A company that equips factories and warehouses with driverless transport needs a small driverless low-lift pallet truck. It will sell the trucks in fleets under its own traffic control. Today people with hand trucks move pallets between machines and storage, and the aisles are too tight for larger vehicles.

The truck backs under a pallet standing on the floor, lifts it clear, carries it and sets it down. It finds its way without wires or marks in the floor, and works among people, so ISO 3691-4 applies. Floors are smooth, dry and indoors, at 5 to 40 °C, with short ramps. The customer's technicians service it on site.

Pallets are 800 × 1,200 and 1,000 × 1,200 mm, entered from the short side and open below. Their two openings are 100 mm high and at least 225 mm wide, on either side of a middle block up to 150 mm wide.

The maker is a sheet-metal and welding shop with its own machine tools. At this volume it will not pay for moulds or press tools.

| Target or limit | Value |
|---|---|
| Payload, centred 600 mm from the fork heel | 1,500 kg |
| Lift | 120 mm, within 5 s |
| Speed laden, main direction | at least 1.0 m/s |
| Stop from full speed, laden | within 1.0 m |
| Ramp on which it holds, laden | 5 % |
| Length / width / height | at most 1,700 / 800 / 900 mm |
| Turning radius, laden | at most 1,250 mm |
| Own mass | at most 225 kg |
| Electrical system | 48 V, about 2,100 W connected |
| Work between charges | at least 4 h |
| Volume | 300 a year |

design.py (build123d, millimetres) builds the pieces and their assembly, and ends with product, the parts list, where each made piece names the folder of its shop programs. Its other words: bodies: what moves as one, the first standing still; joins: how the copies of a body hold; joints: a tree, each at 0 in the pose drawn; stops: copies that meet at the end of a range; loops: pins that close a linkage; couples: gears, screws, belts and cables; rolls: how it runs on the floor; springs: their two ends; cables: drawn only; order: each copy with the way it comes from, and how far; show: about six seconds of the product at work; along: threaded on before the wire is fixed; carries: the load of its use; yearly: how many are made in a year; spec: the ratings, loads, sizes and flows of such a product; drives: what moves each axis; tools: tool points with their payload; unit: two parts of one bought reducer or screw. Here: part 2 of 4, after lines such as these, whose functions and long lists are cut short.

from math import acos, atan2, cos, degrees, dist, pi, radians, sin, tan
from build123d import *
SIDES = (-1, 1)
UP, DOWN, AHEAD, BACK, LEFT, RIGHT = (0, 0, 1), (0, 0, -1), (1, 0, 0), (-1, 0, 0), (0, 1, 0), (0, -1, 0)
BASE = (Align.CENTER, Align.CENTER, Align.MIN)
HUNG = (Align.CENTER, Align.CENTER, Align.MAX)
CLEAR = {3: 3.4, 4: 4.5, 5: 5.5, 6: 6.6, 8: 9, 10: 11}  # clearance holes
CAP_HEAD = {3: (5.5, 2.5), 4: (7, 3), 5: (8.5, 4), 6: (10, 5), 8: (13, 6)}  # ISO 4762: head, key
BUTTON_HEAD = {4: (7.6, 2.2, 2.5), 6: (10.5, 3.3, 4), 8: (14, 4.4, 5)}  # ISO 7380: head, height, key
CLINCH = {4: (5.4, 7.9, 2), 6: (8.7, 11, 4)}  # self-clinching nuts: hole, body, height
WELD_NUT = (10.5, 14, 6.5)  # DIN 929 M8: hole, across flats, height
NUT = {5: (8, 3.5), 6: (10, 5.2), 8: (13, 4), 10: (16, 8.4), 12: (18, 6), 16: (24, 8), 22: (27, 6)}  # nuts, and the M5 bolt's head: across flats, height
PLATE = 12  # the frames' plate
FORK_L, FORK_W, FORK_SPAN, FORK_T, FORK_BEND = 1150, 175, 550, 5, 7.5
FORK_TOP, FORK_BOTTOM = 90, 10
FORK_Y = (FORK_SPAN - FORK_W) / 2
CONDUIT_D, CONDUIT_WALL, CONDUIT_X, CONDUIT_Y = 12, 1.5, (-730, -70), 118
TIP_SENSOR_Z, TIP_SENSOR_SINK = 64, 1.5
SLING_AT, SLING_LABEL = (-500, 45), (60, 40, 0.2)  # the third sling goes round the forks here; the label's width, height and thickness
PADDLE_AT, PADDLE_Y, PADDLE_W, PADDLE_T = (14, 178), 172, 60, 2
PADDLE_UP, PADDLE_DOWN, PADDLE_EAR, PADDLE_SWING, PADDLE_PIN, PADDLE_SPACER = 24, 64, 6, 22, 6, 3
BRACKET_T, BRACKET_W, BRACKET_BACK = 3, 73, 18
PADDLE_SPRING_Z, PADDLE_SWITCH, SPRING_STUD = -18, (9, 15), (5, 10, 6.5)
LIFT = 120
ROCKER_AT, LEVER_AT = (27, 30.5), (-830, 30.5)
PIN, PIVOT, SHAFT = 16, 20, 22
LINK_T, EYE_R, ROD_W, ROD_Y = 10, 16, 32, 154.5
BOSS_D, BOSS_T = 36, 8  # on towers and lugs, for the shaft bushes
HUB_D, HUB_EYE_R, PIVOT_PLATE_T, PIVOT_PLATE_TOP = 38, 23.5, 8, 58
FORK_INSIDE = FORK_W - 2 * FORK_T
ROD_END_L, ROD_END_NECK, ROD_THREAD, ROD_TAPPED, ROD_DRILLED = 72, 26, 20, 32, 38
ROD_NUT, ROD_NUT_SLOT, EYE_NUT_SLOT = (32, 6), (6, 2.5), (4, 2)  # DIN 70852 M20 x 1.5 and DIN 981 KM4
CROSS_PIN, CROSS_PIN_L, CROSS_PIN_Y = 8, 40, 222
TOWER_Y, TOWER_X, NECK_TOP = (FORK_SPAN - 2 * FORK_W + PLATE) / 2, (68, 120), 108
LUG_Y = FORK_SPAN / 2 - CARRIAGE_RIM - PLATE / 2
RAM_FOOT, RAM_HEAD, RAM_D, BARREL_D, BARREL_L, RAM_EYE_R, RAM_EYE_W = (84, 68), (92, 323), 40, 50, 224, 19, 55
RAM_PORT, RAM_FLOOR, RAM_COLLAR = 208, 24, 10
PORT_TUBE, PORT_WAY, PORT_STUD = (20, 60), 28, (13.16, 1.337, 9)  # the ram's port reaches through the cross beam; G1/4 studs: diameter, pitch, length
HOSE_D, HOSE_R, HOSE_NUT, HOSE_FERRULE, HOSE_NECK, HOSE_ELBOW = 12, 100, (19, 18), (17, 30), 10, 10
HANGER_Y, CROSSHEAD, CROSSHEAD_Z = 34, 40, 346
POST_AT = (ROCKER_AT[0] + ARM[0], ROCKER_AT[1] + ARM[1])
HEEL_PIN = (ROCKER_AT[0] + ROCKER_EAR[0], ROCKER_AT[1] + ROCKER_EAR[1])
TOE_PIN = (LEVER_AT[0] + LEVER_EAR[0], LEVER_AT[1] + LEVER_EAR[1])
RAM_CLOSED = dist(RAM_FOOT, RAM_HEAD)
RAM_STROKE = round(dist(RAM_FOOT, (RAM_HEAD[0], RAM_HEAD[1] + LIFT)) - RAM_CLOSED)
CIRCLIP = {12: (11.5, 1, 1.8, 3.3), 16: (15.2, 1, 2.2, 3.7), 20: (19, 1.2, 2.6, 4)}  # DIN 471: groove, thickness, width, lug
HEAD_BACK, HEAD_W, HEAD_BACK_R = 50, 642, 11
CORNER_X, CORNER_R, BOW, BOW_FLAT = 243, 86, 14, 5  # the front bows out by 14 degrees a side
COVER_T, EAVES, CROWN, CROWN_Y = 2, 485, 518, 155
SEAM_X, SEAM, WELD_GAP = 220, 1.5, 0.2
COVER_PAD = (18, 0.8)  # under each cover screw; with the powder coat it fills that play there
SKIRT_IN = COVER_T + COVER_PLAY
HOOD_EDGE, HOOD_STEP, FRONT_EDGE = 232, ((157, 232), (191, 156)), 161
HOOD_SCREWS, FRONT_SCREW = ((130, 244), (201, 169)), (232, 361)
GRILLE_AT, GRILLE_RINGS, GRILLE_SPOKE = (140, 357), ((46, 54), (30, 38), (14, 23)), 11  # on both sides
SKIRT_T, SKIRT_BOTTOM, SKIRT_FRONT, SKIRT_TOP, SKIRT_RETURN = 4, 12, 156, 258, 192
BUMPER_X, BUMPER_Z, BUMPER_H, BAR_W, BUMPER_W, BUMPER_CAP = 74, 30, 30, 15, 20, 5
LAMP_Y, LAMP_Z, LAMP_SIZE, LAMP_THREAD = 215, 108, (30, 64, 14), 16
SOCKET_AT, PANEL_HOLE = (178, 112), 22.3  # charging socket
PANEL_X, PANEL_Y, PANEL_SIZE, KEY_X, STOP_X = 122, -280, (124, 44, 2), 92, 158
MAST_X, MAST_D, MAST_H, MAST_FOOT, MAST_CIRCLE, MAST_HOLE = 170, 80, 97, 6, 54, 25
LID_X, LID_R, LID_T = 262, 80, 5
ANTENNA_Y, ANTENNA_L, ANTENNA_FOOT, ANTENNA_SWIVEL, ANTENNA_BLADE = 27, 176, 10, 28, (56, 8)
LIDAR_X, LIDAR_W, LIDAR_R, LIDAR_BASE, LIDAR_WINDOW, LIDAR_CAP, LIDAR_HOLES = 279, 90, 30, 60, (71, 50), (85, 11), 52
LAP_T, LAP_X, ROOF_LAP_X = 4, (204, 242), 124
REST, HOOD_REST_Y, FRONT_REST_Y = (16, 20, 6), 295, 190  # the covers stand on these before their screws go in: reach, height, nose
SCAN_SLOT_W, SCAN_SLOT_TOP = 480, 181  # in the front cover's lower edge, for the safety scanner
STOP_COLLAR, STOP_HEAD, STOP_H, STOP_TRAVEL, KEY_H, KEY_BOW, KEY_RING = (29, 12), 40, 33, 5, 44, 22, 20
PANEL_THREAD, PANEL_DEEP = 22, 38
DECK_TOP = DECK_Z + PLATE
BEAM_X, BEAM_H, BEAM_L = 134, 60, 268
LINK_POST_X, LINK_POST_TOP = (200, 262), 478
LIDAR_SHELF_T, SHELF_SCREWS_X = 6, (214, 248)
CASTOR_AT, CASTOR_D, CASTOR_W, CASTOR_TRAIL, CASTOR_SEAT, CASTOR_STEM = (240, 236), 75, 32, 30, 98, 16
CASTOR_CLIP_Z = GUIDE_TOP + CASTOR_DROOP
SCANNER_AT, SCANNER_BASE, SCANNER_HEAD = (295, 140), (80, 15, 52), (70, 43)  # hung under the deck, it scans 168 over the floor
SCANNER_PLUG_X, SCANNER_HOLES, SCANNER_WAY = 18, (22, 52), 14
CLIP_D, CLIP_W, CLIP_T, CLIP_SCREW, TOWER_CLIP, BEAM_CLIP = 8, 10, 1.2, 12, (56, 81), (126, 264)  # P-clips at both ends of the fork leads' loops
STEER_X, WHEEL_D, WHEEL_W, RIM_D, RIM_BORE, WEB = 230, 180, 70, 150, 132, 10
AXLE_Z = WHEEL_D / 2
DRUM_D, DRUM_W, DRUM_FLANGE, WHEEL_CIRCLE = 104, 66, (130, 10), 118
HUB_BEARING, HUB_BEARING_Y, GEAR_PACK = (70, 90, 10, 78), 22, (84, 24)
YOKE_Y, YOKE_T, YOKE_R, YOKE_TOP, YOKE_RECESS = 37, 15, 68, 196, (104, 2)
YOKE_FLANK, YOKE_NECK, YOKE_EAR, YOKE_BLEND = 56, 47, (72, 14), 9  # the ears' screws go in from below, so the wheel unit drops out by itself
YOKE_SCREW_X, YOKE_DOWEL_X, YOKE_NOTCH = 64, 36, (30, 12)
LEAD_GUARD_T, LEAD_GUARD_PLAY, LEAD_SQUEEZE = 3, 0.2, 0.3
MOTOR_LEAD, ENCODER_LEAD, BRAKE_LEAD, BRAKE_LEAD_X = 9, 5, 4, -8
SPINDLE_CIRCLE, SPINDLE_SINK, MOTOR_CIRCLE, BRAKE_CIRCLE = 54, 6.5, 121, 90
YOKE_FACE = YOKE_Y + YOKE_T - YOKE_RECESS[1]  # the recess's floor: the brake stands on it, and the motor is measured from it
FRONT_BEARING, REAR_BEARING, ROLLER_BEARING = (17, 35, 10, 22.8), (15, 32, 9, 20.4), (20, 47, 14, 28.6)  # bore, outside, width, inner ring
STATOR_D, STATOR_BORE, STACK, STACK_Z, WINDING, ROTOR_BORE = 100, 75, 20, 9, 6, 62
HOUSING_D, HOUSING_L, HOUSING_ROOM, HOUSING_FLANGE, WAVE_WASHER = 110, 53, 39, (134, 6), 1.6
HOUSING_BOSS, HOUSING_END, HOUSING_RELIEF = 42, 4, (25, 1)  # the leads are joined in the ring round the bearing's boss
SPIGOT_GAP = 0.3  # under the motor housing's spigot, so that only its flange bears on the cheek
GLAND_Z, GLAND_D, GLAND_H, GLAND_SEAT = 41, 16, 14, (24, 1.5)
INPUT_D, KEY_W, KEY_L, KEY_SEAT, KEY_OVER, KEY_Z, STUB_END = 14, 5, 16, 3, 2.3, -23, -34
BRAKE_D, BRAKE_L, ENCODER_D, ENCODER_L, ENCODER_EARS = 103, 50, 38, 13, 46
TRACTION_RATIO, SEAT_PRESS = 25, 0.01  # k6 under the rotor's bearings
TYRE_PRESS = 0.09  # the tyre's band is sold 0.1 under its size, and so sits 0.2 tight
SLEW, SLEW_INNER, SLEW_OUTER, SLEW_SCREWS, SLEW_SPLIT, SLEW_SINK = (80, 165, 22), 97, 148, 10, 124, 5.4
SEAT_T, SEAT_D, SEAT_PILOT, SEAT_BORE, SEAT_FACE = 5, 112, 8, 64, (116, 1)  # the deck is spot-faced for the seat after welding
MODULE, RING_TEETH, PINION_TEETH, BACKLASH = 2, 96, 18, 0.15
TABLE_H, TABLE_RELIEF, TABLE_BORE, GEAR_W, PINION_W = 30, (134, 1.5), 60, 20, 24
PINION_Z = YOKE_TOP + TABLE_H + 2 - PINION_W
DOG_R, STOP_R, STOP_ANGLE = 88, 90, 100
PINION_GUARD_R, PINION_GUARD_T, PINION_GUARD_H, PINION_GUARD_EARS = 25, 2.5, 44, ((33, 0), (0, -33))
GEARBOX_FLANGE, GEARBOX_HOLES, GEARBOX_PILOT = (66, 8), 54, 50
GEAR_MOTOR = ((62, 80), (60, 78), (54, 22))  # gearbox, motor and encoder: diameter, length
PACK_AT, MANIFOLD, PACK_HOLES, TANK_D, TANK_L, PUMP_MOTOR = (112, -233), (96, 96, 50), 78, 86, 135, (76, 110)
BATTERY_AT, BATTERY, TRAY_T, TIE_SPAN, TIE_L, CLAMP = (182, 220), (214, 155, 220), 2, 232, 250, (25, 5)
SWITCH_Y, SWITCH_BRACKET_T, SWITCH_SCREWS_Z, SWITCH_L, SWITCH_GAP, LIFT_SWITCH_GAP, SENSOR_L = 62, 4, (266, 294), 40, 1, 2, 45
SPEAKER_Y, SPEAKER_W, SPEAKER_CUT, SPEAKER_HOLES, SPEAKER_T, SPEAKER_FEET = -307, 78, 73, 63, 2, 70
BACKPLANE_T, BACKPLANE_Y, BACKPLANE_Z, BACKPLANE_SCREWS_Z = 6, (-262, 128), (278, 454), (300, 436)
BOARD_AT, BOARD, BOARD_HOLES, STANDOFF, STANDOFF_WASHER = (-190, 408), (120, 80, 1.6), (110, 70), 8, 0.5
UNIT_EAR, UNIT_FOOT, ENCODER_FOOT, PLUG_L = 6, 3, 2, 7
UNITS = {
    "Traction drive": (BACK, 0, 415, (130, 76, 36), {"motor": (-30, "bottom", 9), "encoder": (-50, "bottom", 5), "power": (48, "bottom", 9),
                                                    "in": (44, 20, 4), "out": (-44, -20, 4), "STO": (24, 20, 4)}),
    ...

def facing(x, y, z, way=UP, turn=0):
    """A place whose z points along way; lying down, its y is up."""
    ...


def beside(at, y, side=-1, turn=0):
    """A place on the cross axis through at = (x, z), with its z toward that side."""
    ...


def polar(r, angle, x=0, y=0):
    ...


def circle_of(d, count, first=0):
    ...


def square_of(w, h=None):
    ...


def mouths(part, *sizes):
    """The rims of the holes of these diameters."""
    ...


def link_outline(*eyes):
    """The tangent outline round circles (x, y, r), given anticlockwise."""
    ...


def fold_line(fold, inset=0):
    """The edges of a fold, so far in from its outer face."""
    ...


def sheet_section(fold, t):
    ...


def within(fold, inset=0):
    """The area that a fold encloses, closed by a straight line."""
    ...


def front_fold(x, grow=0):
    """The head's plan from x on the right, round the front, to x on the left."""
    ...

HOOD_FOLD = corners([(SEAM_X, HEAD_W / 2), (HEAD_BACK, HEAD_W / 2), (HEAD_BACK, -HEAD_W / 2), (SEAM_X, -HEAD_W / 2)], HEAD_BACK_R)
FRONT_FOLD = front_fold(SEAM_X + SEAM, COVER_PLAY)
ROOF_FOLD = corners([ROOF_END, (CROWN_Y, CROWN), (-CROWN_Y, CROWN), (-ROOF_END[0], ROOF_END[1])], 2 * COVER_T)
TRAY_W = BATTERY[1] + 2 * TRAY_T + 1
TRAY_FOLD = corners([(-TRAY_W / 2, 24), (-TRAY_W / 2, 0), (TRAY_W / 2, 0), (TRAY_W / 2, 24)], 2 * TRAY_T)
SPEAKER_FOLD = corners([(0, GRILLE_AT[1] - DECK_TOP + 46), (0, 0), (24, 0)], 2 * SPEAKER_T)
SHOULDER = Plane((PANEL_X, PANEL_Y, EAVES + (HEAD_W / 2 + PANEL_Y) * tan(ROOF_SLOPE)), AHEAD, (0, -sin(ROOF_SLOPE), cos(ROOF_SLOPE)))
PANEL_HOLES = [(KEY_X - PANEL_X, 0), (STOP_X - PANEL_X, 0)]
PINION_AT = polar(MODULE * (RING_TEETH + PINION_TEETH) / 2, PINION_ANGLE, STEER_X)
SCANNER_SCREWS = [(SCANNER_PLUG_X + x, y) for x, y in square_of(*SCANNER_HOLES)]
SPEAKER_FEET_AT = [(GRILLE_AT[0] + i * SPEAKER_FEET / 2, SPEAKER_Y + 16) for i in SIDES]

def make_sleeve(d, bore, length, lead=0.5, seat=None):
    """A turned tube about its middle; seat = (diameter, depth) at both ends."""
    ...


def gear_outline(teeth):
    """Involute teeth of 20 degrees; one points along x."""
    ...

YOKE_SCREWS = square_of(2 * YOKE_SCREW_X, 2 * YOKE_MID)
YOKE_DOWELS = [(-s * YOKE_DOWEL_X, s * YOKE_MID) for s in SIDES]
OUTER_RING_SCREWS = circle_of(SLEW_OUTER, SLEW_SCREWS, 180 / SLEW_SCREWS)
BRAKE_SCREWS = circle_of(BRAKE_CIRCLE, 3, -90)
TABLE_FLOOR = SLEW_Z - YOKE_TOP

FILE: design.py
def make_turntable():
    with BuildPart() as table:
        Cylinder(MODULE * (RING_TEETH - 4) / 2, TABLE_H, align=BASE)
        extrude(Plane.XY.offset(TABLE_H - GEAR_W) * gear_outline(RING_TEETH), GEAR_W, UP)
        with Locations((0, 0, TABLE_H)):
            Hole(SLEW[1] / 2, TABLE_H - TABLE_FLOOR)
            Hole(TABLE_RELIEF[0] / 2, TABLE_H - TABLE_FLOOR + TABLE_RELIEF[1])
            Hole(TABLE_BORE / 2, TABLE_H)
        rounds = table.edges().filter_by(GeomType.CIRCLE).filter_by(lambda e: e.is_closed)
        chamfer(rounds.filter_by(lambda e: abs(2 * e.radius - TABLE_BORE) < 0.1), 1)
        chamfer(rounds.group_by(Axis.Z)[-1], 0.5)
        with Locations(OUTER_RING_SCREWS):
            Hole(5 / 2)
        with Locations(YOKE_SCREWS):
            Hole(8 / 2)
        with Locations(YOKE_DOWELS):
            Hole(6 / 2)
        with Locations((DOG_R, 0, TABLE_H)):
            Hole(5 / 2, 10)
            Hole(4.2 / 2, 13)
    return table.part


def make_pinion():
    with BuildPart() as pinion:
        extrude(gear_outline(PINION_TEETH), PINION_W, UP)
        Hole(INPUT_D / 2)
        chamfer(pinion.edges().filter_by(lambda e: e.is_closed), 0.5)
        Box(INPUT_D / 2 + KEY_OVER, KEY_W, PINION_W, align=(Align.MIN, Align.CENTER, Align.MIN), mode=Mode.SUBTRACT)  # DIN 6885
    return pinion.part


def make_pinion_guard():
    """Hangs under the deck and keeps fingers and dirt out of the mesh."""
    r, t, h = PINION_GUARD_R, PINION_GUARD_T, PINION_GUARD_H
    with BuildPart() as guard:
        with BuildSketch():
            for x, y in PINION_GUARD_EARS:
                add(link_outline((0, 0, 12), (x, y, 6)))
        extrude(amount=-t)
        Cylinder(r, h, align=HUNG)
        fillet(guard.faces().sort_by(Axis.Z)[0].edges(), t)
        Hole(r - t, h - t)
        with Locations((STEER_X - PINION_AT[0], -PINION_AT[1])):
            Hole(MODULE * (RING_TEETH + 2) / 2 + 3)
        with Locations(PINION_GUARD_EARS):
            Hole(CLEAR[4] / 2)
    return guard.part


def make_bearing_seat():
    """Centres the slewing bearing's inner ring in the deck."""
    with BuildPart() as seat:
        add(make_sleeve(SLEW[0] - 0.03, SEAT_BORE, SEAT_T + 2 * SEAT_PILOT, 1))
        Cylinder(SEAT_D / 2, SEAT_T)
        Hole(SEAT_BORE / 2)
        with Locations(circle_of(SLEW_INNER, SLEW_SCREWS)):
            Hole(CLEAR[5] / 2)
    return seat.part


def make_yoke_cheek():
    """Both cheeks are alike: either takes the motor or the brake. z = 0 is the inner face."""
    top, floor = YOKE_TOP - AXLE_Z, YOKE_T - YOKE_RECESS[1]
    ear, seat, waist = YOKE_EAR[0], top - YOKE_EAR[1], YOKE_R * sin(acos(YOKE_FLANK / YOKE_R))
    with BuildPart() as cheek:
        with BuildSketch() as outline:
            with BuildLine():
                Polyline((YOKE_FLANK, -waist), (YOKE_FLANK, waist), (YOKE_NECK, seat), (ear, seat), (ear, top), (0, top))
                mirror(about=Plane.YZ)
                ThreePointArc((-YOKE_FLANK, -waist), (0, -YOKE_R), (YOKE_FLANK, -waist))
            make_face()
            fillet(outline.vertices().filter_by(lambda v: abs(abs(v.X) - YOKE_NECK) < 0.01), YOKE_BLEND)
            with Locations((0, top)):  # the lead guard lies here
                RectangleRounded(YOKE_NOTCH[0], 2 * YOKE_NOTCH[1], YOKE_BLEND, mode=Mode.SUBTRACT)
        extrude(amount=YOKE_T)
        with Locations((0, 0, YOKE_T)):
            Hole(YOKE_RECESS[0] / 2, YOKE_RECESS[1])
        Hole(FRONT_BEARING[1] / 2)
        chamfer(cheek.edges().filter_by(lambda e: e.is_closed and e.radius < 20), 0.5)
        with Locations([(x, y, floor) for x, y in circle_of(SPINDLE_CIRCLE, 6)]):
            CounterBoreHole(CLEAR[6] / 2, 11 / 2, SPINDLE_SINK, floor)
        with Locations(BRAKE_SCREWS + circle_of(MOTOR_CIRCLE, 4, 45)):
            Hole(5 / 2)
        with Locations([facing(i * YOKE_SCREW_X, top, YOKE_T / 2, LEFT) for i in SIDES]):
            Hole(CLEAR[8] / 2, YOKE_EAR[1])
        with Locations(facing(YOKE_DOWEL_X, top, YOKE_T / 2, LEFT)):
            Hole(6 / 2, 11)
    return cheek.part


def make_lead_guard():
    """A trough over the tyre, shut in the cheeks' notches; it grips the three leads against the turntable, which lies on z = 0."""
    (w, deep), t, play = YOKE_NOTCH, LEAD_GUARD_T, LEAD_GUARD_PLAY
    with BuildPart() as guard:
        with BuildSketch(Plane.XZ):
            RectangleRounded(w - 2 * play, 2 * deep, YOKE_BLEND)
            split(bisect_by=Plane.XZ)
        extrude(amount=YOKE_Y + YOKE_T, both=True)
        Box(w + 2 * t, 2 * (YOKE_Y - play), deep, align=HUNG)
        Box(w, TABLE_BORE + 2 * t, deep - t, align=HUNG, mode=Mode.SUBTRACT)
        for d, x, side in ((MOTOR_LEAD, 0, 1), (ENCODER_LEAD, 0, -1), (BRAKE_LEAD, BRAKE_LEAD_X, -1)):
            with BuildSketch(Plane.XZ):
                with Locations((x, 0)):
                    SlotOverall(2 * (d - LEAD_SQUEEZE), d, 90)
            extrude(amount=-side * (YOKE_Y + YOKE_T), mode=Mode.SUBTRACT)
    return guard.part


def make_wheel_hub():
    with BuildPart() as hub:
        add(make_sleeve(RIM_D + TYRE_PRESS, DRUM_D, WHEEL_W, 1, (RIM_BORE, (WHEEL_W - WEB) / 2)))
        chamfer(hub.edges().filter_by(lambda e: e.is_closed and abs(2 * e.radius - DRUM_D) < 0.1), 0.5)
        with Locations(circle_of(WHEEL_CIRCLE, 6)):
            Hole(CLEAR[6] / 2)
    return hub.part


def make_motor_housing():
    """Closed at its outer end; the spigot centres it and the flange seats it. z = 0 lies on the floor of the cheek's recess."""
    spigot = YOKE_RECESS[1]
    with BuildPart() as housing:
        with Locations((0, 0, spigot)):
            Cylinder((YOKE_RECESS[0] - 0.1) / 2, spigot - SPIGOT_GAP, align=HUNG)
            Cylinder(HOUSING_FLANGE[0] / 2, HOUSING_FLANGE[1], align=BASE)
            Cylinder(HOUSING_D / 2, HOUSING_L - spigot, align=BASE)
        chamfer(housing.faces().sort_by(Axis.Z)[-1].edges(), 4)
        with Locations(facing(0, 0, 0, DOWN)):
            Hole(STATOR_D / 2 + 0.025, STACK_Z + STACK)
            Hole(STATOR_D / 2 - 1.5, HOUSING_ROOM)
            Hole(REAR_BEARING[1] / 2, HOUSING_ROOM + REAR_BEARING[2] + WAVE_WASHER)
            Hole(HOUSING_RELIEF[0] / 2, HOUSING_ROOM + REAR_BEARING[2] + WAVE_WASHER + HOUSING_RELIEF[1])
        with BuildSketch(Plane.XY.offset(HOUSING_ROOM)):
            Circle(STATOR_D / 2 - 1.5)
            Circle(HOUSING_BOSS / 2, mode=Mode.SUBTRACT)
        extrude(amount=HOUSING_L - HOUSING_END - HOUSING_ROOM, mode=Mode.SUBTRACT)
        chamfer([mouths(housing.part, d).sort_by(Axis.Z)[0] for d in (STATOR_D + 0.05, REAR_BEARING[1])], 0.5)
        with Locations(circle_of(MOTOR_CIRCLE, 4, 45)):
            Hole(CLEAR[5] / 2)
        with Locations(facing(0, HOUSING_D / 2, GLAND_Z, LEFT)):
            Hole(GLAND_SEAT[0] / 2, GLAND_SEAT[1])
            Hole(GLAND_D / 2, 10)  # M16 x 1.5
    return housing.part


def make_rotor_shaft():
    drum = (STACK_Z - 2, STACK_Z + STACK + 2)
    steps = [(INPUT_D - 0.02, STUB_END, -FRONT_BEARING[2] - 1), (FRONT_BEARING[0] + SEAT_PRESS, -FRONT_BEARING[2] - 1, 0), (22, 0, drum[0] - 3), (ROTOR_BORE + 5, drum[0] - 3, drum[0]),
             (ROTOR_BORE - 0.04, *drum), (20, drum[1], HOUSING_ROOM), (REAR_BEARING[0] + SEAT_PRESS, HOUSING_ROOM, HOUSING_ROOM + REAR_BEARING[2])]
    with BuildPart() as shaft:
        for d, start, end in steps:
            with Locations((0, 0, start)):
                Cylinder(d / 2, end - start, align=BASE)
        for z in (STUB_END, steps[1][1], drum[1], steps[-1][2]):
            chamfer(shaft.edges().filter_by(GeomType.CIRCLE).filter_by(lambda e: abs(e.arc_center.Z - z) < 0.01).sort_by(SortBy.RADIUS)[-1], 0.5)
        with BuildSketch(Plane.YZ.offset(INPUT_D / 2 - KEY_SEAT)):  # DIN 6885
            with Locations((0, KEY_Z)):
                SlotOverall(KEY_L, KEY_W, 90)
        extrude(amount=KEY_W, mode=Mode.SUBTRACT)
    return shaft.part


# Covers

def under_roof():
    """All that lies below the roof sheet."""
    edges = fold_line(ROOF_FOLD, COVER_T + WELD_GAP)
    a, b = edges[0] @ 0, edges[-1] @ 1
    return Plane.YZ * Face(Wire([*edges, *Wire.make_polygon([b, (b.X, 0), (a.X, 0), a], close=False).edges()]))


def make_hood_wall():
    (x0, z0), (x1, z1) = HOOD_STEP
    with BuildPart() as wall:
        extrude(Plane.XY.offset(z1) * sheet_section(HOOD_FOLD, COVER_T), CROWN - z1, UP)
        extrude(under_roof(), HEAD_W, AHEAD, mode=Mode.INTERSECT)
        with BuildSketch(Plane.XZ) as cuts:
            Polygon((0, 0), (SEAM_X + 10, 0), (SEAM_X + 10, z1), (x1, z1), (x0, z0), (0, HOOD_EDGE), align=None)
            fillet(cuts.vertices().filter_by(lambda v: x0 - 1 < v.X < x1 + 1), 8)
            with Locations(HOOD_SCREWS):
                Circle(CLEAR[8] / 2)
        extrude(amount=HEAD_W, both=True, mode=Mode.SUBTRACT)
        with BuildSketch(Plane.XZ):
            with Locations(GRILLE_AT):
                for inner, outer in GRILLE_RINGS:
                    Circle(outer)
                    Circle(inner, mode=Mode.SUBTRACT)
                for angle in range(0, 180, 45):
                    Rectangle(2 * GRILLE_RINGS[0][1] + 2, GRILLE_SPOKE, angle, mode=Mode.SUBTRACT)
        extrude(amount=HEAD_W, both=True, mode=Mode.SUBTRACT)
    return wall.part


def make_hood_roof():
    with BuildPart() as roof:
        extrude(Plane.YZ * sheet_section(ROOF_FOLD, COVER_T), HEAD_W, AHEAD)
        extrude(within(HOOD_FOLD), 2 * CROWN, UP, mode=Mode.INTERSECT)
        with Locations((MAST_X, 0, CROWN)):
            Hole(MAST_HOLE / 2, COVER_T)
            with Locations(circle_of(MAST_CIRCLE, 3, 180)):
                Hole(CLEAR[6] / 2, COVER_T)
        with Locations(SHOULDER), Locations(PANEL_HOLES):
            Hole(PANEL_HOLE / 2, COVER_T)
    return roof.part


def make_front_wall():
    with BuildPart() as wall:
        extrude(Plane.XY.offset(FRONT_EDGE) * sheet_section(FRONT_FOLD, COVER_T), CROWN - FRONT_EDGE, UP)
        extrude(under_roof(), HEAD_W, AHEAD, mode=Mode.INTERSECT)
        with Locations(beside(FRONT_SCREW, 0)):
            Hole(CLEAR[8] / 2)
        with BuildSketch(Plane.YZ.offset(CORNER_X)):
            RectangleRounded(SCAN_SLOT_W, 2 * SCAN_SLOT_TOP, 8)
        extrude(amount=HEAD_W, mode=Mode.SUBTRACT)
    return wall.part


def make_front_roof():
    with BuildPart() as roof:
        extrude(Plane.YZ * sheet_section(ROOF_FOLD, COVER_T), HEAD_W, AHEAD)
        with BuildSketch():
            add(within(FRONT_FOLD))
            with Locations((LIDAR_X + LIDAR_W / 2 + 1, 0)):  # open to the back, so that the cover slides off past the lidar
                RectangleRounded(2 * LIDAR_W, LIDAR_W + 2, LIDAR_R + 1, align=(Align.MAX, Align.CENTER), mode=Mode.SUBTRACT)
        extrude(amount=2 * CROWN, mode=Mode.INTERSECT)
    return roof.part


def make_side_lap():
    """It stands on the skirt's edge."""
    with BuildPart() as lap:
        with BuildSketch():
            with Locations((sum(LAP_X) / 2 - FRONT_SCREW[0], 0)):
                RectangleRounded(LAP_X[1] - LAP_X[0], 2 * (FRONT_SCREW[1] - SKIRT_TOP), 4)
        extrude(amount=LAP_T / 2, both=True)
        Hole(WELD_NUT[0] / 2)
    return lap.part


def make_cover_rest():
    """Welded edge-on inside a cover."""
    reach, h, nose = REST
    with BuildPart() as rest:
        with BuildSketch():
            Polygon((0, 0), (reach, 0), (reach, nose), (nose, h), (0, h), align=None)
        extrude(amount=LAP_T / 2, both=True)
    return rest.part


def make_cover_pad():
    with BuildPart() as pad:
        Cylinder(COVER_PAD[0] / 2, COVER_PAD[1], align=BASE)
        Hole(WELD_NUT[0] / 2)
    return pad.part


def make_roof_lap():
    """It stiffens the roof under the guard post, and the front cover lies on its end."""
    with BuildPart() as lap:
        with BuildSketch():
            with Locations((ROOF_LAP_X - MAST_X, 0)):
                RectangleRounded(LIDAR_X - LIDAR_W / 2 - 1 - ROOF_LAP_X, 2 * CROWN_Y - 20, 4, align=(Align.MIN, Align.CENTER))
        extrude(amount=LAP_T)
        Hole(MAST_HOLE / 2 + 4)
        with Locations(circle_of(MAST_CIRCLE, 3, 180)):
            Hole(CLEAR[6] / 2)
    return lap.part


def make_control_panel():
    with BuildPart() as panel:
        with BuildSketch():
            RectangleRounded(*PANEL_SIZE[:2], 3)
        extrude(amount=PANEL_SIZE[2])
        with Locations(PANEL_HOLES):
            Hole(PANEL_HOLE / 2)
    return panel.part


def make_guard_post():
    with BuildPart() as post:
        Cylinder(MAST_D / 2, MAST_H, align=BASE)
        Hole(MAST_D / 2 - COVER_T)
    return post.part


def make_post_foot():
    with BuildPart() as foot:
        Cylinder(MAST_D / 2 - COVER_T - 0.1, MAST_FOOT, align=BASE)
        Hole(MAST_HOLE / 2 + 4)
        with Locations(circle_of(MAST_CIRCLE, 3, 180)):
            Hole(6 / 2)
    return foot.part


def make_lidar_guard():
    with BuildPart() as guard:
        extrude(link_outline((0, 0, MAST_D / 2), (LID_X - MAST_X, 0, LID_R)), LID_T, UP)
        with Locations([(0, s * ANTENNA_Y) for s in SIDES]):
            Hole(10 / 2)  # M10 x 1
        with Locations([(x, s * 34) for x in (42, 58) for s in SIDES]):
            Hole(11 / 2)
    return guard.part


# Carriers of the electrics

def make_lidar_shelf():
    with BuildPart() as shelf:
        with BuildSketch() as outline:
            x0, x1, x2, y1, y2 = *LINK_POST_X, LIDAR_X + LIDAR_W / 2, TOWER_Y + PLATE / 2 + 2, LIDAR_W / 2
            Polygon((x0, -y1), (x1, -y1), (x2, -y2), (x2, y2), (x1, y1), (x0, y1), align=None)
            fillet(outline.vertices(), 5)
        extrude(amount=LIDAR_SHELF_T)
        with Locations([(x, s * TOWER_Y) for x in SHELF_SCREWS_X for s in SIDES]):
            Hole(CLEAR[6] / 2)
        with Locations((LIDAR_X, 0)), Locations(square_of(LIDAR_HOLES)):
            Hole(CLEAR[5] / 2)
    return shelf.part


def unit_place(name):
    way, y, z = UNITS[name][:3]
    return facing(LINK_POST_X[1] + BACKPLANE_T * (way == AHEAD), y, z, way)


def unit_ears(name):
    w, h, _ = UNITS[name][3]
    return [(i * (w / 2 + UNIT_EAR - 1), i * (h / 2 - 9)) for i in SIDES]


def make_backplane():
    """Carries the electronics, and cools the two servo drives."""
    with BuildPart() as plate:
        with BuildSketch():
            with Locations((sum(BACKPLANE_Y) / 2 - 4, sum(BACKPLANE_Z) / 2)):
                RectangleRounded(BACKPLANE_Y[1] - BACKPLANE_Y[0] + 8, BACKPLANE_Z[1] - BACKPLANE_Z[0], 6)
        extrude(amount=BACKPLANE_T)
        with Locations([(s * TOWER_Y, z) for s in SIDES for z in BACKPLANE_SCREWS_Z]):
            Hole(CLEAR[6] / 2)
        with Locations([tuple((unit_place(name) * Pos(ear)).position)[1:] for name in UNITS for ear in unit_ears(name)]):
            Hole(4 / 2)
        with Locations(BOARD_AT), Locations(square_of(*BOARD_HOLES)):
            Hole(3 / 2)
    return plate.part


def make_io_board():
    with BuildPart() as board:
        Box(*BOARD, align=BASE)
        with Locations(square_of(*BOARD_HOLES)):
            Hole(3.2 / 2)
    return board.part


def make_battery_tray():
    with BuildPart() as tray:
        extrude(Plane.YZ * sheet_section(TRAY_FOLD, TRAY_T), TIE_SPAN, both=True)
        with BuildSketch():
            Rectangle(BATTERY[0] - 16, TRAY_W + 2)
            SlotCenterToCenter(TIE_SPAN, 18)
        extrude(amount=30, mode=Mode.INTERSECT)
        with Locations([(i * TIE_SPAN / 2, 0) for i in SIDES]):
            Hole(CLEAR[6] / 2)
    return tray.part


def make_battery_clamp():
    with BuildPart() as bar:
        with BuildSketch():
            RectangleRounded(TIE_SPAN + 20, CLAMP[0], 4)
        extrude(amount=CLAMP[1])
        with Locations([(i * TIE_SPAN / 2, 0) for i in SIDES]):
            Hole(CLEAR[6] / 2)
    return bar.part


LIFT_SWITCHES_Z = [CROSSHEAD_Z + CROSSHEAD / 2 + z for z in (-14, LIFT + 14)]


def make_switch_bracket():
    low, high = SWITCH_SCREWS_Z[0] - 10, LIFT_SWITCHES_Z[1] + 10
    with BuildPart() as bracket:
        with BuildSketch():
            with Locations((0, (low + high) / 2)):
                RectangleRounded(28, high - low, 4)
        extrude(amount=SWITCH_BRACKET_T)
        with Locations([(0, z) for z in SWITCH_SCREWS_Z]):
            Hole(CLEAR[6] / 2)
        with Locations([(0, z) for z in LIFT_SWITCHES_Z]):
            Hole(8 / 2)  # M8 x 1
    return bracket.part


def make_speaker_bracket():
    with BuildPart() as bracket:
        extrude(Plane.YZ * sheet_section(SPEAKER_FOLD, SPEAKER_T), 46, both=True)
        with Locations(beside((0, GRILLE_AT[1] - DECK_TOP), 0)):
            Hole(SPEAKER_CUT / 2)
            with Locations(square_of(SPEAKER_HOLES)):
                Hole(CLINCH[4][0] / 2)
        with Locations([(x - GRILLE_AT[0], y - SPEAKER_Y, SPEAKER_T) for x, y in SPEAKER_FEET_AT]):
            Hole(CLEAR[5] / 2, SPEAKER_T)
    return bracket.part


# Bought: fasteners, bushes and bearings

def make_stack(*steps, bore=0):
    """Round steps (diameter, from, to) along z."""
    with BuildPart() as stack:
        for d, start, end in steps:
            with Locations((0, 0, start)):
                Cylinder(d / 2, end - start, align=BASE)
        if bore:
            Hole(bore / 2)
    return stack.part


def make_screw(head, d, length, key):
    """head: the corners (r, z) of the head's section from the shank outward, or its dome through three points."""
    top = head[-1][1]
    with BuildPart() as screw:
        with BuildSketch(Plane.XZ):
            with BuildLine():
                dome = len(head) > 4
                Polyline(head[-1], (0, top), (0, -length), (0.4 * d, -length), (d / 2, 0.1 * d - length), *(head[:-2] if dome else head))
                if dome:
                    ThreePointArc(head[-3:])
            make_face()
        revolve(axis=Axis.Z)
        with BuildSketch(Plane.XY.offset(top)):
            RegularPolygon(key / 2, 6, major_radius=False)
        extrude(amount=-0.6 * (top or 0.6 * d), mode=Mode.SUBTRACT)
    return screw.part


def make_cap_screw(d, length):
    r, key = CAP_HEAD[d][0] / 2, CAP_HEAD[d][1]
    return make_screw([(d / 2, 0), (r, 0), (r, 0.9 * d), (r - 0.1 * d, d)], d, length, key)


def make_button_screw(d, length):
    head, h, key = BUTTON_HEAD[d]
    return make_screw([(d / 2, 0), (head / 2, 0), (head / 2, 0.15 * h), (0.39 * head, 0.64 * h), (0.62 * key, h)], d, length, key)


def make_side_screw():
    return make_screw([(3, -3.7), (6.7, 0)], 6, 12, 4)


def make_nut(d):
    flats, h = NUT[d]
    with BuildPart() as nut:
        Cylinder(0.58 * flats, h, align=BASE)
        chamfer(nut.edges().filter_by(GeomType.CIRCLE), 0.07 * flats)
        with BuildSketch():
            RegularPolygon(flats / 2, 6, major_radius=False)
            Circle(d / 2, mode=Mode.SUBTRACT)
        extrude(amount=h, mode=Mode.INTERSECT)
    return nut.part


def make_lock_nut():
    with BuildPart() as nut:
        add(make_nut(6))
        add(make_stack((9, NUT[6][1], 7), bore=6))
    return nut.part


def make_rod_nut(slot):
    """Round, so that it clears the fork at whatever angle it tightens."""
    d, h = ROD_NUT
    with BuildPart() as nut:
        add(make_sleeve(d, ROD_THREAD, h))
        with PolarLocations(d / 2, 4):
            Box(2 * slot[1], slot[0], h, mode=Mode.SUBTRACT)
    return nut.part


def make_weld_nut():
    hole, flats, h = WELD_NUT
    with BuildPart() as nut:
        with BuildSketch():
            RegularPolygon(flats / 2, 6, major_radius=False)
        extrude(amount=h)
        Cylinder(hole / 2 - 0.05, 0.9, align=HUNG)
        Hole(8 / 2)
    return nut.part


def make_clinch_nut(d):
    hole, body, h = CLINCH[d]
    return make_stack((hole, -0.9, 0), (body, 0, h), bore=d)


def make_hex_bolt(d, length):
    with BuildPart() as bolt:
        add(make_nut(d))
        add(make_stack((d, -length, NUT[d][1])))
        chamfer(bolt.faces().sort_by(Axis.Z)[0].edges(), 0.1 * d)
    return bolt.part


def make_wave_washer():
    """At its working height."""
    t = 0.4
    rise = (WAVE_WASHER - t) / 2
    rims = [Edge.make_spline([(*polar(r, a), rise + rise * cos(radians(3 * a))) for a in range(0, 360, 10)], periodic=True) for r in (13.2, 15.8)]
    with BuildPart() as washer:
        extrude(Face.make_surface_from_curves(*rims), t, UP)
    return washer.part


def make_grommet(hole, panel, lip):
    with BuildPart() as grommet:
        add(make_stack((hole + 2 * lip, 0, 2), (hole, -panel, 0), (hole + 2 * lip, -panel - 2, -panel), bore=hole - 6))
        ends = grommet.edges().filter_by(GeomType.CIRCLE).group_by(Axis.Z)
        fillet(ends[0] + ends[-1], 0.8)
    return grommet.part


def make_cable_clip(d, screw):
    """The leads run along y; the screw is at +x."""
    with BuildPart() as clip:
        with BuildSketch(Plane.XZ):
            Rectangle(screw + 5, 2 * CLIP_T, align=Align.MIN)
            with Locations((0, d / 2 + CLIP_T)):
                Circle(d / 2 + CLIP_T)
                Circle(d / 2, mode=Mode.SUBTRACT)
        extrude(amount=CLIP_W / 2, both=True)
        with Locations((screw, 0)):
            Hole(4.4 / 2)
    return clip.part


def make_motor_gland():
    with BuildPart() as gland:
        for flats, z, h in ((18, 0, 5), (16, GLAND_H - 4, 4)):
            with BuildSketch(Plane.XY.offset(z)):
                RegularPolygon(flats / 2, 6, major_radius=False)
            extrude(amount=h)
        add(make_stack((GLAND_D, -4.5, 0), (15, 0, GLAND_H)))
    return gland.part


def make_circlip(d):
    groove, t, width, lug = CIRCLIP[d]
    with BuildPart() as ring:
        with BuildSketch():
            with Locations((0, 0.2 * width)):
                Circle(groove / 2 + 0.8 * width)
            Rectangle(3 * lug, d, align=(Align.CENTER, Align.MAX))
            Circle(groove / 2 + lug, mode=Mode.INTERSECT)
            Circle(groove / 2, mode=Mode.SUBTRACT)
            Rectangle(lug, d, align=(Align.CENTER, Align.MAX), mode=Mode.SUBTRACT)
        extrude(amount=t)
    return ring.part


def make_e_clip():
    with BuildPart() as clip:
        Cylinder(11 / 2, 0.7, align=BASE)
        Hole(5 / 2)
        Box(11, 4.1, 0.7, align=(Align.MIN, Align.CENTER, Align.MIN), mode=Mode.SUBTRACT)
    return clip.part


def make_dowel(d, length):
    with BuildPart() as dowel:
        add(make_stack((d, 0, length)))
        chamfer(dowel.edges().filter_by(GeomType.CIRCLE), 0.6)
    return dowel.part

def make_spring_pin():
    with BuildPart() as pin:
        add(make_stack((CROSS_PIN, -CROSS_PIN_L, 0)))
        chamfer(pin.edges().filter_by(GeomType.CIRCLE), 1.8, 0.75)
        Hole(CROSS_PIN / 2 - 1.5)
        Box(0.96, CROSS_PIN, CROSS_PIN_L, align=(Align.CENTER, Align.MAX, Align.MAX), mode=Mode.SUBTRACT)
    return pin.part


def make_motor_key():
    with BuildPart() as key:
        with BuildSketch():
            SlotOverall(KEY_L, KEY_W)
        extrude(amount=KEY_W)
    return key.part


def make_standoff():
    with BuildPart() as standoff:
        with BuildSketch():
            RegularPolygon(5.5 / 2, 6, major_radius=False, rotation=30)
        extrude(amount=STANDOFF)
        Cylinder(3 / 2, 6, align=HUNG)
        with Locations((0, 0, STANDOFF)):
            Hole(3 / 2, 6)
    return standoff.part


def make_lifting_eye():
    """DIN 580 M10."""
    with BuildPart() as eye:
        add(make_stack((10, -17, 0), (25, 0, 3.6)))
        with Locations((0, 0, 3.6)):
            Cone(12.25, 2.8, 4.4, align=BASE)
        with Locations(Location((0, 0, 22.5), (90, 0, 0))):
            Torus(17.5, 5)
    return eye.part


def make_sling_label():
    """z = 0 lies on the fork's outer wall."""
    w, h, t = SLING_LABEL
    with BuildPart() as label:
        with BuildSketch():
            RectangleRounded(w, h, 3)
        extrude(amount=t)
    return label.part


def make_flanged_bush(sizes):
    bore, d, length, flange, t = sizes
    return make_stack((d, t - length, 0), (flange, 0, t), bore=bore)


def make_inner_ring(sizes):
    return make_stack((sizes[3], 0, sizes[2]), bore=sizes[0])


def make_outer_ring(sizes):
    return make_stack((sizes[1], 0, sizes[2]), bore=sizes[3] + 0.6)


def make_slew_outer_ring():
    with BuildPart() as ring:
        add(make_stack((SLEW[1], 0, SLEW[2]), bore=SLEW_SPLIT + 0.2))
        chamfer(ring.edges().filter_by(GeomType.CIRCLE).group_by(SortBy.RADIUS)[-1], 1)
        with Locations((0, 0, SLEW[2] / 2)):
            Torus(SLEW_SPLIT / 2, 4.5, mode=Mode.SUBTRACT)
        with Locations([(x, y, SLEW[2]) for x, y in OUTER_RING_SCREWS]):
            CounterBoreHole(CLEAR[5] / 2, 9.5 / 2, SLEW_SINK)
    return ring.part


def make_slew_inner_ring():
    """The row of rollers is drawn as one ridge."""
    with BuildPart() as ring:
        add(make_stack((SLEW_SPLIT - 0.2, 0, SLEW[2]), bore=SLEW[0]))
        chamfer(ring.edges().filter_by(GeomType.CIRCLE).group_by(SortBy.RADIUS)[0], 1)
        with Locations((0, 0, SLEW[2] / 2)):
            Torus(SLEW_SPLIT / 2, 4.45)
        with Locations(circle_of(SLEW_INNER, SLEW_SCREWS)):
            Hole(5 / 2)
    return ring.part


# Bought: drives

def keyed(shape, start, end, mode, clear=0):
    """The shape with a DIN 6885 key or keyway toward +x of its 14 mm shaft or bore."""
    with BuildPart() as part:
        add(shape)
        with Locations((0, 0, start)):
            Box(INPUT_D / 2 + KEY_OVER - clear, KEY_W, end - start, align=(Align.MIN, Align.CENTER, Align.MIN), mode=mode)
    return part.part


def with_sockets(shape, sockets):
    """sockets: name -> (place, cable diameter); each is drawn with its keyed plug in."""
    with BuildPart() as unit:
        add(shape)
        for place, d in sockets.values():
            with Locations(place * Pos(0, 0, -2)):
                Cylinder(d / 2 + 2.5, PLUG_L + 2, align=BASE)
    return unit.part


def make_reducer_spindle():
    """z = 0 lies on the cheek's inner face."""
    seat, end = HUB_BEARING_Y + HUB_BEARING[2] - YOKE_Y, GEAR_PACK[1] / 2 + 1 - YOKE_Y
    with BuildPart() as spindle:
        add(make_stack((HUB_BEARING[0], end, seat), (HUB_BEARING[0] + 5, seat, 0), (FRONT_BEARING[1] - 0.02, 0, YOKE_FACE - YOKE_Y - FRONT_BEARING[2]), bore=30))
        with Locations(circle_of(SPINDLE_CIRCLE, 6)):
            Hole(6 / 2, 13)
    return spindle.part


def make_reducer_drum():
    with BuildPart() as drum:
        add(make_stack((DRUM_D - 0.04, -DRUM_W / 2, DRUM_W / 2), (DRUM_FLANGE[0], WEB / 2, WEB / 2 + DRUM_FLANGE[1]), bore=GEAR_PACK[0] + 1))
        with Locations([facing(0, 0, s * DRUM_W / 2, (0, 0, s)) for s in SIDES]):
            Hole(HUB_BEARING[1] / 2, DRUM_W / 2 - HUB_BEARING_Y)
        with Locations(circle_of(WHEEL_CIRCLE, 6)):
            Hole(6 / 2)
    return drum.part


def make_reducer_input():
    """The sun shaft; the planet stages are drawn as one drum. It runs on through the brake and the encoder."""
    half, mouth, brake = GEAR_PACK[1] / 2, YOKE_Y - 1, -YOKE_FACE - 26
    with BuildPart() as shaft:
        add(make_stack((8, 2 - YOKE_FACE - BRAKE_L - ENCODER_L, brake), (INPUT_D, brake, -half), (GEAR_PACK[0], -half, half), (26, half, mouth)))
        with Locations((0, 0, mouth)):
            Hole(INPUT_D / 2, mouth - half - 2)
    return keyed(keyed(shaft.part, half + 2, mouth, Mode.SUBTRACT), brake + 3, brake + 3 + KEY_L, Mode.ADD, 0.3)


def make_tyre():
    with BuildPart() as tyre:
        add(make_stack((WHEEL_D, -WHEEL_W / 2, WHEEL_W / 2), bore=RIM_D))
        fillet(tyre.edges().filter_by(GeomType.CIRCLE).group_by(SortBy.RADIUS)[-1], 5)
    return tyre.part


def make_motor_stator():
    return make_stack((STATOR_D - 5, STACK_Z - WINDING, STACK_Z + STACK + WINDING), (STATOR_D, STACK_Z, STACK_Z + STACK), bore=STATOR_BORE)


def make_motor_rotor():
    return make_stack((STATOR_BORE - 1.2, STACK_Z - 2, STACK_Z + STACK + 1), bore=ROTOR_BORE)


BRAKE_SOCKETS = {"coil": (facing(BRAKE_LEAD_X, BRAKE_D / 2 - 2, 36, LEFT), BRAKE_LEAD)}
ENCODER_SOCKETS = {"signal": (facing(0, ENCODER_D / 2, ENCODER_L / 2, LEFT), ENCODER_LEAD)}


def make_brake_body():
    with BuildPart() as body:
        add(make_stack((BRAKE_D, 0, 7), (BRAKE_D, 15.6, BRAKE_L), bore=32))
        with Locations(BRAKE_SCREWS):
            Cylinder(10 / 2, BRAKE_L, align=BASE)
            Hole(CLEAR[5] / 2)
        with Locations([(s * ENCODER_EARS / 2, 0, BRAKE_L) for s in SIDES]):
            Hole(3 / 2, 8)
    return with_sockets(body.part, BRAKE_SOCKETS)


def make_brake_disc():
    """Drawn released."""
    return keyed(make_stack((77, 7.3, 15.3), (28, 7.3, 26), bore=INPUT_D), 0, 26, Mode.SUBTRACT)


def make_encoder_case():
    with BuildPart() as case:
        with BuildSketch():
            SlotCenterToCenter(ENCODER_EARS, 8)
        extrude(amount=ENCODER_FOOT)
        Cylinder(ENCODER_D / 2, ENCODER_L, align=BASE)
        Cylinder(14.2 / 2, ENCODER_L - 1, align=BASE, mode=Mode.SUBTRACT)
        with Locations([(s * ENCODER_EARS / 2, 0) for s in SIDES]):
            Hole(CLEAR[3] / 2)
    return with_sockets(case.part, ENCODER_SOCKETS)


GEAR_MOTOR_TOP = GEARBOX_FLANGE[1] + sum(length for _, length in GEAR_MOTOR)
GEAR_MOTOR_SOCKETS = {"motor": (facing(14, 8, GEAR_MOTOR_TOP), 6), "encoder": (facing(14, -8, GEAR_MOTOR_TOP), 5)}
SHAFT_SHOULDER = PINION_Z + PINION_W - DECK_TOP


def make_steering_motor():
    """z = 0 lies on the deck."""
    with BuildPart() as case:
        with BuildSketch():
            RectangleRounded(GEARBOX_FLANGE[0], GEARBOX_FLANGE[0], 5)
            with Locations(square_of(GEARBOX_HOLES)):
                Circle(CLEAR[5] / 2, mode=Mode.SUBTRACT)
        extrude(amount=GEARBOX_FLANGE[1])
        Cylinder((GEARBOX_PILOT - 0.04) / 2, 4, align=HUNG)
        for d, length in GEAR_MOTOR:
            with Locations((0, 0, case.part.bounding_box().max.Z)):
                Cylinder(d / 2, length, align=BASE)
        with Locations(facing(0, 0, -4, DOWN)):
            Hole(20.1 / 2, 34)
    return with_sockets(case.part, GEAR_MOTOR_SOCKETS)


def make_steering_shaft():
    end = SHAFT_SHOULDER - PINION_W + 0.5
    with BuildPart() as shaft:
        add(keyed(make_stack((INPUT_D, end, SHAFT_SHOULDER), (20, SHAFT_SHOULDER, 29.9)), end + 2, end + 22, Mode.ADD, 0.3))
        with Locations(facing(0, 0, end, DOWN)):
            Hole(5 / 2, 13)
    return shaft.part


RAM_STUD, PACK_STUD = facing(PORT_TUBE[1], 0, RAM_PORT, AHEAD), Pos(64, 20, 38)


def make_ram_barrel():
    top = RAM_FLOOR + RAM_COLLAR + RAM_STROKE
    with BuildPart() as barrel:
        Cylinder(RAM_EYE_R, RAM_EYE_W, rotation=(90, 0, 0))
        add(make_stack((BARREL_D, 10, BARREL_L)))
        with Locations(RAM_STUD):
            add(make_stack((PORT_TUBE[0], -PORT_TUBE[1], 0), (PORT_STUD[0], 0, PORT_STUD[2])))
        with Locations((0, 0, RAM_FLOOR)):
            Cylinder(RAM_D / 2 + 1.5, top - RAM_FLOOR, align=BASE, mode=Mode.SUBTRACT)
            Cylinder(RAM_D / 2 + 0.05, BARREL_L, align=BASE, mode=Mode.SUBTRACT)
        with Locations(beside((0, 0), 0)):
            Hole((PIN + 0.1) / 2)
    return barrel.part


def make_ram():
    with BuildPart() as ram:
        add(make_stack((RAM_D + 2.8, RAM_FLOOR, RAM_FLOOR + RAM_COLLAR), (RAM_D, RAM_FLOOR, RAM_CLOSED - 24), (28, RAM_FLOOR, RAM_CLOSED - 10)))
        with Locations(beside((0, RAM_CLOSED), 0)):
            Cylinder(RAM_EYE_R, RAM_EYE_W)
            Hole((PIN + 0.1) / 2)
    return ram.part


PACK_SOCKETS = {"valve": (facing(72, -26, 42), 4), "motor": (facing(8, 56, 134), 9), "coil": (facing(-12, 56, 134), 4)}


def make_power_pack():
    """Manifold on the deck, tank below it, motor and start relay above; the lowering valve faces forward and the pressure port up."""
    w, _, h = MANIFOLD
    with BuildPart() as pack:
        Box(*MANIFOLD, align=BASE)
        add(make_stack((TANK_D, -TANK_L, 0), (PUMP_MOTOR[0], h, h + PUMP_MOTOR[1])))
        ends = pack.faces().sort_by(Axis.Z)
        fillet(ends[0].edges() + ends[-1].edges(), 8)
        with Locations((0, 52, 112)):
            Box(44, 34, 44)
        with Locations((68, -26, 25)):
            Box(40, 34, 34)
        with Locations((w / 2 + 14, 20, 28)):
            Box(28, 22, 20)
        with Locations(PACK_STUD):
            Cylinder(PORT_STUD[0] / 2, PORT_STUD[2], align=BASE)
        with Locations(square_of(PACK_HOLES)):
            Hole(CLEAR[8] / 2)
    return with_sockets(pack.part, PACK_SOCKETS)


STRAIGHT_END, ELBOW_END = Pos(0, 0, HOSE_NUT[1]), facing(0, HOSE_ELBOW, HOSE_NUT[1] + HOSE_ELBOW, LEFT)  # where the ferrules begin


def make_hose_end(ferrule):
    """A swivel nut on z = 0 and a crimped ferrule."""
    flats, h = HOSE_NUT
    with BuildPart() as end:
        with BuildSketch():
            RegularPolygon(flats / 2, 6, major_radius=False)
        extrude(amount=h)
        if ferrule is ELBOW_END:
            with BuildSketch(Plane.XY.offset(h)):
                Circle(HOSE_NECK / 2)
            revolve(axis=Axis((0, HOSE_ELBOW, h), BACK), revolution_arc=90)
        with Locations(ferrule):
            Cylinder(HOSE_FERRULE[0] / 2, HOSE_FERRULE[1], align=BASE)
        Cylinder(PORT_STUD[0] / 2, PORT_STUD[2], align=BASE, mode=Mode.SUBTRACT)
    return end.part


def make_castor_stem():
    """With its spring seat and the upper race of the swivel."""
    groove, t, clip = *CIRCLIP[CASTOR_STEM][:2], CASTOR_CLIP_Z
    return make_stack((24, CASTOR_SEAT - 18, CASTOR_SEAT - 14), (18, CASTOR_SEAT - 14, CASTOR_SEAT - 6), (44, CASTOR_SEAT - 6, CASTOR_SEAT),
                      (CASTOR_STEM - 0.06, CASTOR_SEAT, clip), (groove, clip, clip + t + 0.1), (CASTOR_STEM - 0.06, clip + t + 0.1, clip + 4))


def make_castor_fork():
    axle, top, half = (-CASTOR_TRAIL, CASTOR_D / 2), CASTOR_SEAT - 6.1, CASTOR_W / 2 + 1
    with BuildPart() as fork:
        with BuildSketch(Plane.XZ):
            add(link_outline((*axle, 11), (20, top - 4, 4), (-24, top - 4, 4)))
        extrude(amount=half + 4, both=True)
        with Locations((0, 0, top - 7.8)):
            Box(200, 2 * half, 200, align=HUNG, mode=Mode.SUBTRACT)
        Hole(18.1 / 2)
        with Locations(beside(axle, 0)):
            Cylinder(12 / 2, 2 * half + 14)
    return fork.part


def make_castor_wheel():
    with BuildPart() as wheel:
        add(make_stack((CASTOR_D, -CASTOR_W / 2, CASTOR_W / 2), (22, -CASTOR_W / 2 - 0.8, CASTOR_W / 2 + 0.8), bore=12.1))
        fillet(wheel.edges().filter_by(GeomType.CIRCLE).group_by(SortBy.RADIUS)[-1], 4)
    return wheel.part


# Bought: electrics

def unit_sockets(name):
    _, h, deep = UNITS[name][3]
    return {key: (facing(x, -h / 2, deep / 2, RIGHT) if y == "bottom" else facing(x, y, deep), d) for key, (x, y, d) in UNITS[name][4].items()}


def make_unit(name):
    w, h, deep = UNITS[name][3]
    with BuildPart() as unit:
        with BuildSketch():
            RectangleRounded(w, h, 3)
        extrude(amount=deep)
        with BuildSketch():
            with Locations(unit_ears(name)):
                RectangleRounded(2 * UNIT_EAR, 2 * UNIT_EAR, 1)
                Circle(CLEAR[4] / 2, mode=Mode.SUBTRACT)
        extrude(amount=UNIT_FOOT)
    return with_sockets(unit.part, unit_sockets(name))


BATTERY_SOCKETS = {key: (facing(x, -BATTERY[1] / 2, z, RIGHT), d) for key, (x, z, d) in {"power": (-16, 202, 11), "key": (6, 208, 4), "charge": (96, 60, 7)}.items()}


def make_battery():
    with BuildPart() as battery:
        Box(*BATTERY, align=BASE)
        fillet(battery.edges(), 5)
    return with_sockets(battery.part, BATTERY_SOCKETS)


LIDAR_SOCKETS = {"data": (facing(0, LIDAR_W / 2, 14, LEFT), 5)}


def make_lidar():
    with BuildPart() as base:
        with BuildSketch():
            RectangleRounded(LIDAR_W, LIDAR_W, LIDAR_R)
        extrude(amount=LIDAR_BASE)
        fillet(base.faces().sort_by(Axis.Z)[-1].edges(), 4)
        with Locations([facing(x, y, 0, DOWN) for x, y in square_of(LIDAR_HOLES)]):
            Hole(5 / 2, 9)
    return with_sockets(base.part, LIDAR_SOCKETS)


def make_lidar_cap():
    with BuildPart() as cap:
        Cylinder(LIDAR_CAP[0] / 2, LIDAR_CAP[1], align=BASE)
        fillet(cap.faces().sort_by(Axis.Z)[-1].edges(), LIDAR_CAP[1] - 3)
    return cap.part


SCANNER_SOCKETS = {"signal": (facing(SCANNER_PLUG_X, 0, 0), 6)}


def make_safety_scanner():
    """z = 0 lies under the deck."""
    w, r, h = SCANNER_BASE
    with BuildPart() as base:
        with BuildSketch():
            RectangleRounded(w, w, r)
        extrude(amount=-h)
        fillet(base.faces().sort_by(Axis.Z)[0].edges(), 3)
        with Locations(SCANNER_SCREWS):
            Hole(4 / 2, 10)
    return with_sockets(base.part, SCANNER_SOCKETS)


def make_scanner_window():
    d, h = SCANNER_HEAD
    with BuildPart() as window:
        Cylinder(d / 2, h, align=HUNG)
        fillet(window.faces().sort_by(Axis.Z)[0].edges(), 5)
    return window.part


def make_antenna_base():
    with BuildPart() as base:
        add(make_stack((10, -12, 0), (15, 0, ANTENNA_FOOT), (6, ANTENNA_FOOT, ANTENNA_FOOT + 6)))
        with BuildSketch():
            RegularPolygon(16 / 2, 6, major_radius=False)
        extrude(amount=ANTENNA_FOOT - 3)
    return base.part


def make_antenna():
    """A round ferrule and swivel, and a blade with two flats."""
    root, thick = ANTENNA_BLADE
    with BuildPart() as rod:
        with Locations((0, 0, ANTENNA_FOOT)):
            Cone(14 / 2, 12 / 2, ANTENNA_L - ANTENNA_FOOT, align=BASE)
        fillet(rod.faces().sort_by(Axis.Z)[-1].edges(), 4)
        with BuildSketch(Plane.XZ):
            with Locations([(s * (thick / 2 + 20), ANTENNA_L) for s in SIDES]):
                SlotCenterToCenter(2 * (ANTENNA_L - root), 40, 90)
        extrude(amount=10, both=True, mode=Mode.SUBTRACT)
        with BuildSketch(Plane.XY.offset(ANTENNA_SWIVEL)):
            Circle(8)
            Circle(6, mode=Mode.SUBTRACT)
        extrude(amount=1, mode=Mode.SUBTRACT)
        with Locations(facing(0, 0, ANTENNA_FOOT, DOWN)):
            Hole(6 / 2, 7)
    return rod.part


def make_panel_body(d, h, bore=0, recess=0):
    """A collar on the panel, an M22 x 1.5 barrel through it, and the lead's plug."""
    with BuildPart() as body:
        add(make_stack((12, -PANEL_DEEP - PLUG_L, 0), (20, -PANEL_DEEP, 0), (PANEL_THREAD, -16, 0), (d, 0, h)))
        chamfer(body.faces().sort_by(Axis.Z)[-1].edges(), 1)
        if bore:
            with Locations((0, 0, h)):
                Hole(bore / 2, recess)
    return body.part


def make_stop_body():
    with BuildPart() as body:
        add(make_panel_body(*STOP_COLLAR, 12.2, 6))
        with Locations((0, 0, STOP_COLLAR[1] - 6)):
            Cylinder(16.2 / 2, STOP_TRAVEL + 2, align=HUNG, mode=Mode.SUBTRACT)
    return body.part


def make_stop_head():
    d, h = STOP_COLLAR
    with BuildPart() as head:
        with BuildSketch(Plane.XZ) as section:
            Polygon((0, h - 8), (8, h - 8), (8, h - 6), (6, h - 6), (6, h + STOP_TRAVEL), (d / 2 + 0.3, h + STOP_TRAVEL), (d / 2 + 0.3, h - 0.5), (d / 2 + 2, h - 0.5),
                    (d / 2 + 2.5, STOP_H - 8), (STOP_HEAD / 2, STOP_H - 6), (STOP_HEAD / 2, STOP_H - 1), (0, STOP_H), align=None)
            fillet(section.vertices().group_by(Axis.X)[-1], 2)
        revolve(axis=Axis.Z)
    return head.part


KEY_EYE = KEY_H - 5


def key_blank(blade):
    """A key's outline, hanging from its eye at the origin."""
    with BuildSketch() as blank:
        with Locations((0, KEY_H - KEY_EYE - KEY_BOW / 2)):
            Circle(KEY_BOW / 2)
        with Locations((0, -8)):
            Rectangle(7, blade - 8, align=(Align.CENTER, Align.MAX))
        Circle(3.1, mode=Mode.SUBTRACT)
    return blank.sketch


def make_key():
    """In its lock barrel."""
    with BuildPart() as key:
        Cylinder(19 / 2, STOP_COLLAR[1] + 3, align=BASE)
        extrude(Plane.XZ * Pos(0, KEY_EYE) * key_blank(30), 1, both=True)
    return key.part


def make_spare_key():
    with BuildPart() as key:
        extrude(key_blank(33), 1, both=True)
    return key.part


def make_key_ring():
    with BuildPart() as ring:
        Torus(KEY_RING / 2, 0.6)
    return ring.part


def make_lamp():
    w, h, deep = LAMP_SIZE
    with BuildPart() as lamp:
        with BuildSketch():
            RectangleRounded(w, h, 10)
        extrude(amount=deep)
        fillet(lamp.faces().sort_by(Axis.Z)[-1].edges(), 6)
        Cylinder(LAMP_THREAD / 2, LAMP_THREAD, align=HUNG)
    return lamp.part


SPEAKER_SOCKETS = {"coil": (facing(0, -24, -27, RIGHT), 3)}


def make_speaker():
    with BuildPart() as speaker:
        with BuildSketch():
            RectangleRounded(SPEAKER_W, SPEAKER_W, 8)
            with Locations(square_of(SPEAKER_HOLES)):
                Circle(CLEAR[4] / 2, mode=Mode.SUBTRACT)
        extrude(amount=1)
        with BuildSketch(Plane.XZ):
            Polygon((0, 0), (0, -34), (25, -34), (25, -20), (28, -20), (SPEAKER_CUT / 2 - 1, 0), align=None)
        revolve(axis=Axis.Z)
        with Locations((0, 0, 1)):
            Cone(10, SPEAKER_CUT / 2 - 4, 14, align=HUNG, mode=Mode.SUBTRACT)
    return with_sockets(speaker.part, SPEAKER_SOCKETS)


def make_bumper_edge():
    """A rubber contact edge, bonded round the bar."""
    fold = front_fold(BUMPER_X, BAR_W + BUMPER_W - SKIRT_IN)
    with BuildPart() as edge:
        with BuildSketch(Plane((BUMPER_X, fold[0][1], 0), LEFT, AHEAD)) as section:
            Rectangle(BUMPER_W, BUMPER_H, align=(Align.MIN, Align.CENTER))
            fillet(section.vertices().group_by(Axis.X)[0], 13)
        sweep(path=Wire(fold_line(fold)))
        with BuildSketch(Plane.YZ.offset(BUMPER_X + BUMPER_CAP)):  # the seams of its end caps
            Rectangle(2 - 2 * fold[0][1], BUMPER_H + 2)
            RectangleRounded(-2 - 2 * fold[0][1], BUMPER_H - 2, 12, mode=Mode.SUBTRACT)
        extrude(amount=1, mode=Mode.SUBTRACT)
    return edge.part


# Where the units stand

def both_ends(place, gap):
    """Two places so far apart on a place's z that face away from each other; on a cross axis the right one is first."""
    return [place * Pos(0, 0, gap / 2), place * Pos(0, 0, -gap / 2) * Rot(0, 180, 0)]


def pattern(place, points, z=0):
    return [place * Pos(x, y, z) for x, y in points]


WALL_PLATES = [beside((0, 0), s * (FORK_Y + i * (FORK_INSIDE - PIVOT_PLATE_T) / 2)) for s in SIDES for i in SIDES]
PADDLES = [Pos(PADDLE_AT[0], s * PADDLE_Y, PADDLE_AT[1]) * Rot(0, PADDLE_SWING, 0) for s in SIDES]
PADDLE_SEATS = [(p * facing(PADDLE_T - PADDLE_AT[0], 0, PADDLE_SPRING_Z, AHEAD), p * facing(BRACKET_BACK, 0, PADDLE_SPRING_Z, BACK)) for p in PADDLES]
PADDLE_SWITCHES = [p * beside(PADDLE_SWITCH, -s * (PADDLE_W / 2 + SWITCH_GAP), -s) for p, s in zip(PADDLES, SIDES)]
LIFT_SWITCHES = [facing(RAM_HEAD[0] + CROSSHEAD / 2 + LIFT_SWITCH_GAP, SWITCH_Y, z, AHEAD) for z in LIFT_SWITCHES_Z]
HOME_SWITCH = Pos(STEER_X + DOG_R, 0, YOKE_TOP + TABLE_H + 5 + SWITCH_GAP)
SWITCH_FACE = BEAM_X + PLATE / 2 + SWITCH_BRACKET_T
TIP_SENSORS = [facing(TIP_SENSOR_SINK - FORK_L, s * FORK_Y, TIP_SENSOR_Z, AHEAD) for s in SIDES]
CONDUIT_Z = FORK_TOP - FORK_T - CONDUIT_D / 2
ROD_TILT = degrees(atan2(HEEL_PIN[1] - TOE_PIN[1], HEEL_PIN[0] - TOE_PIN[0]))
RODS = [beside(TOE_PIN, s * ROD_Y, turn=ROD_TILT) for s in SIDES]
SHAFT_BOSSES = [beside(ROCKER_AT, s * (y + i * (PLATE + BOSS_T) / 2), s * i) for s in SIDES for y, i in ((TOWER_Y, 1), (LUG_Y, -1))]
LINK_PINS = [beside(at, s * ROD_Y) for s in SIDES for at in (POST_AT, HEEL_PIN, TOE_PIN)]
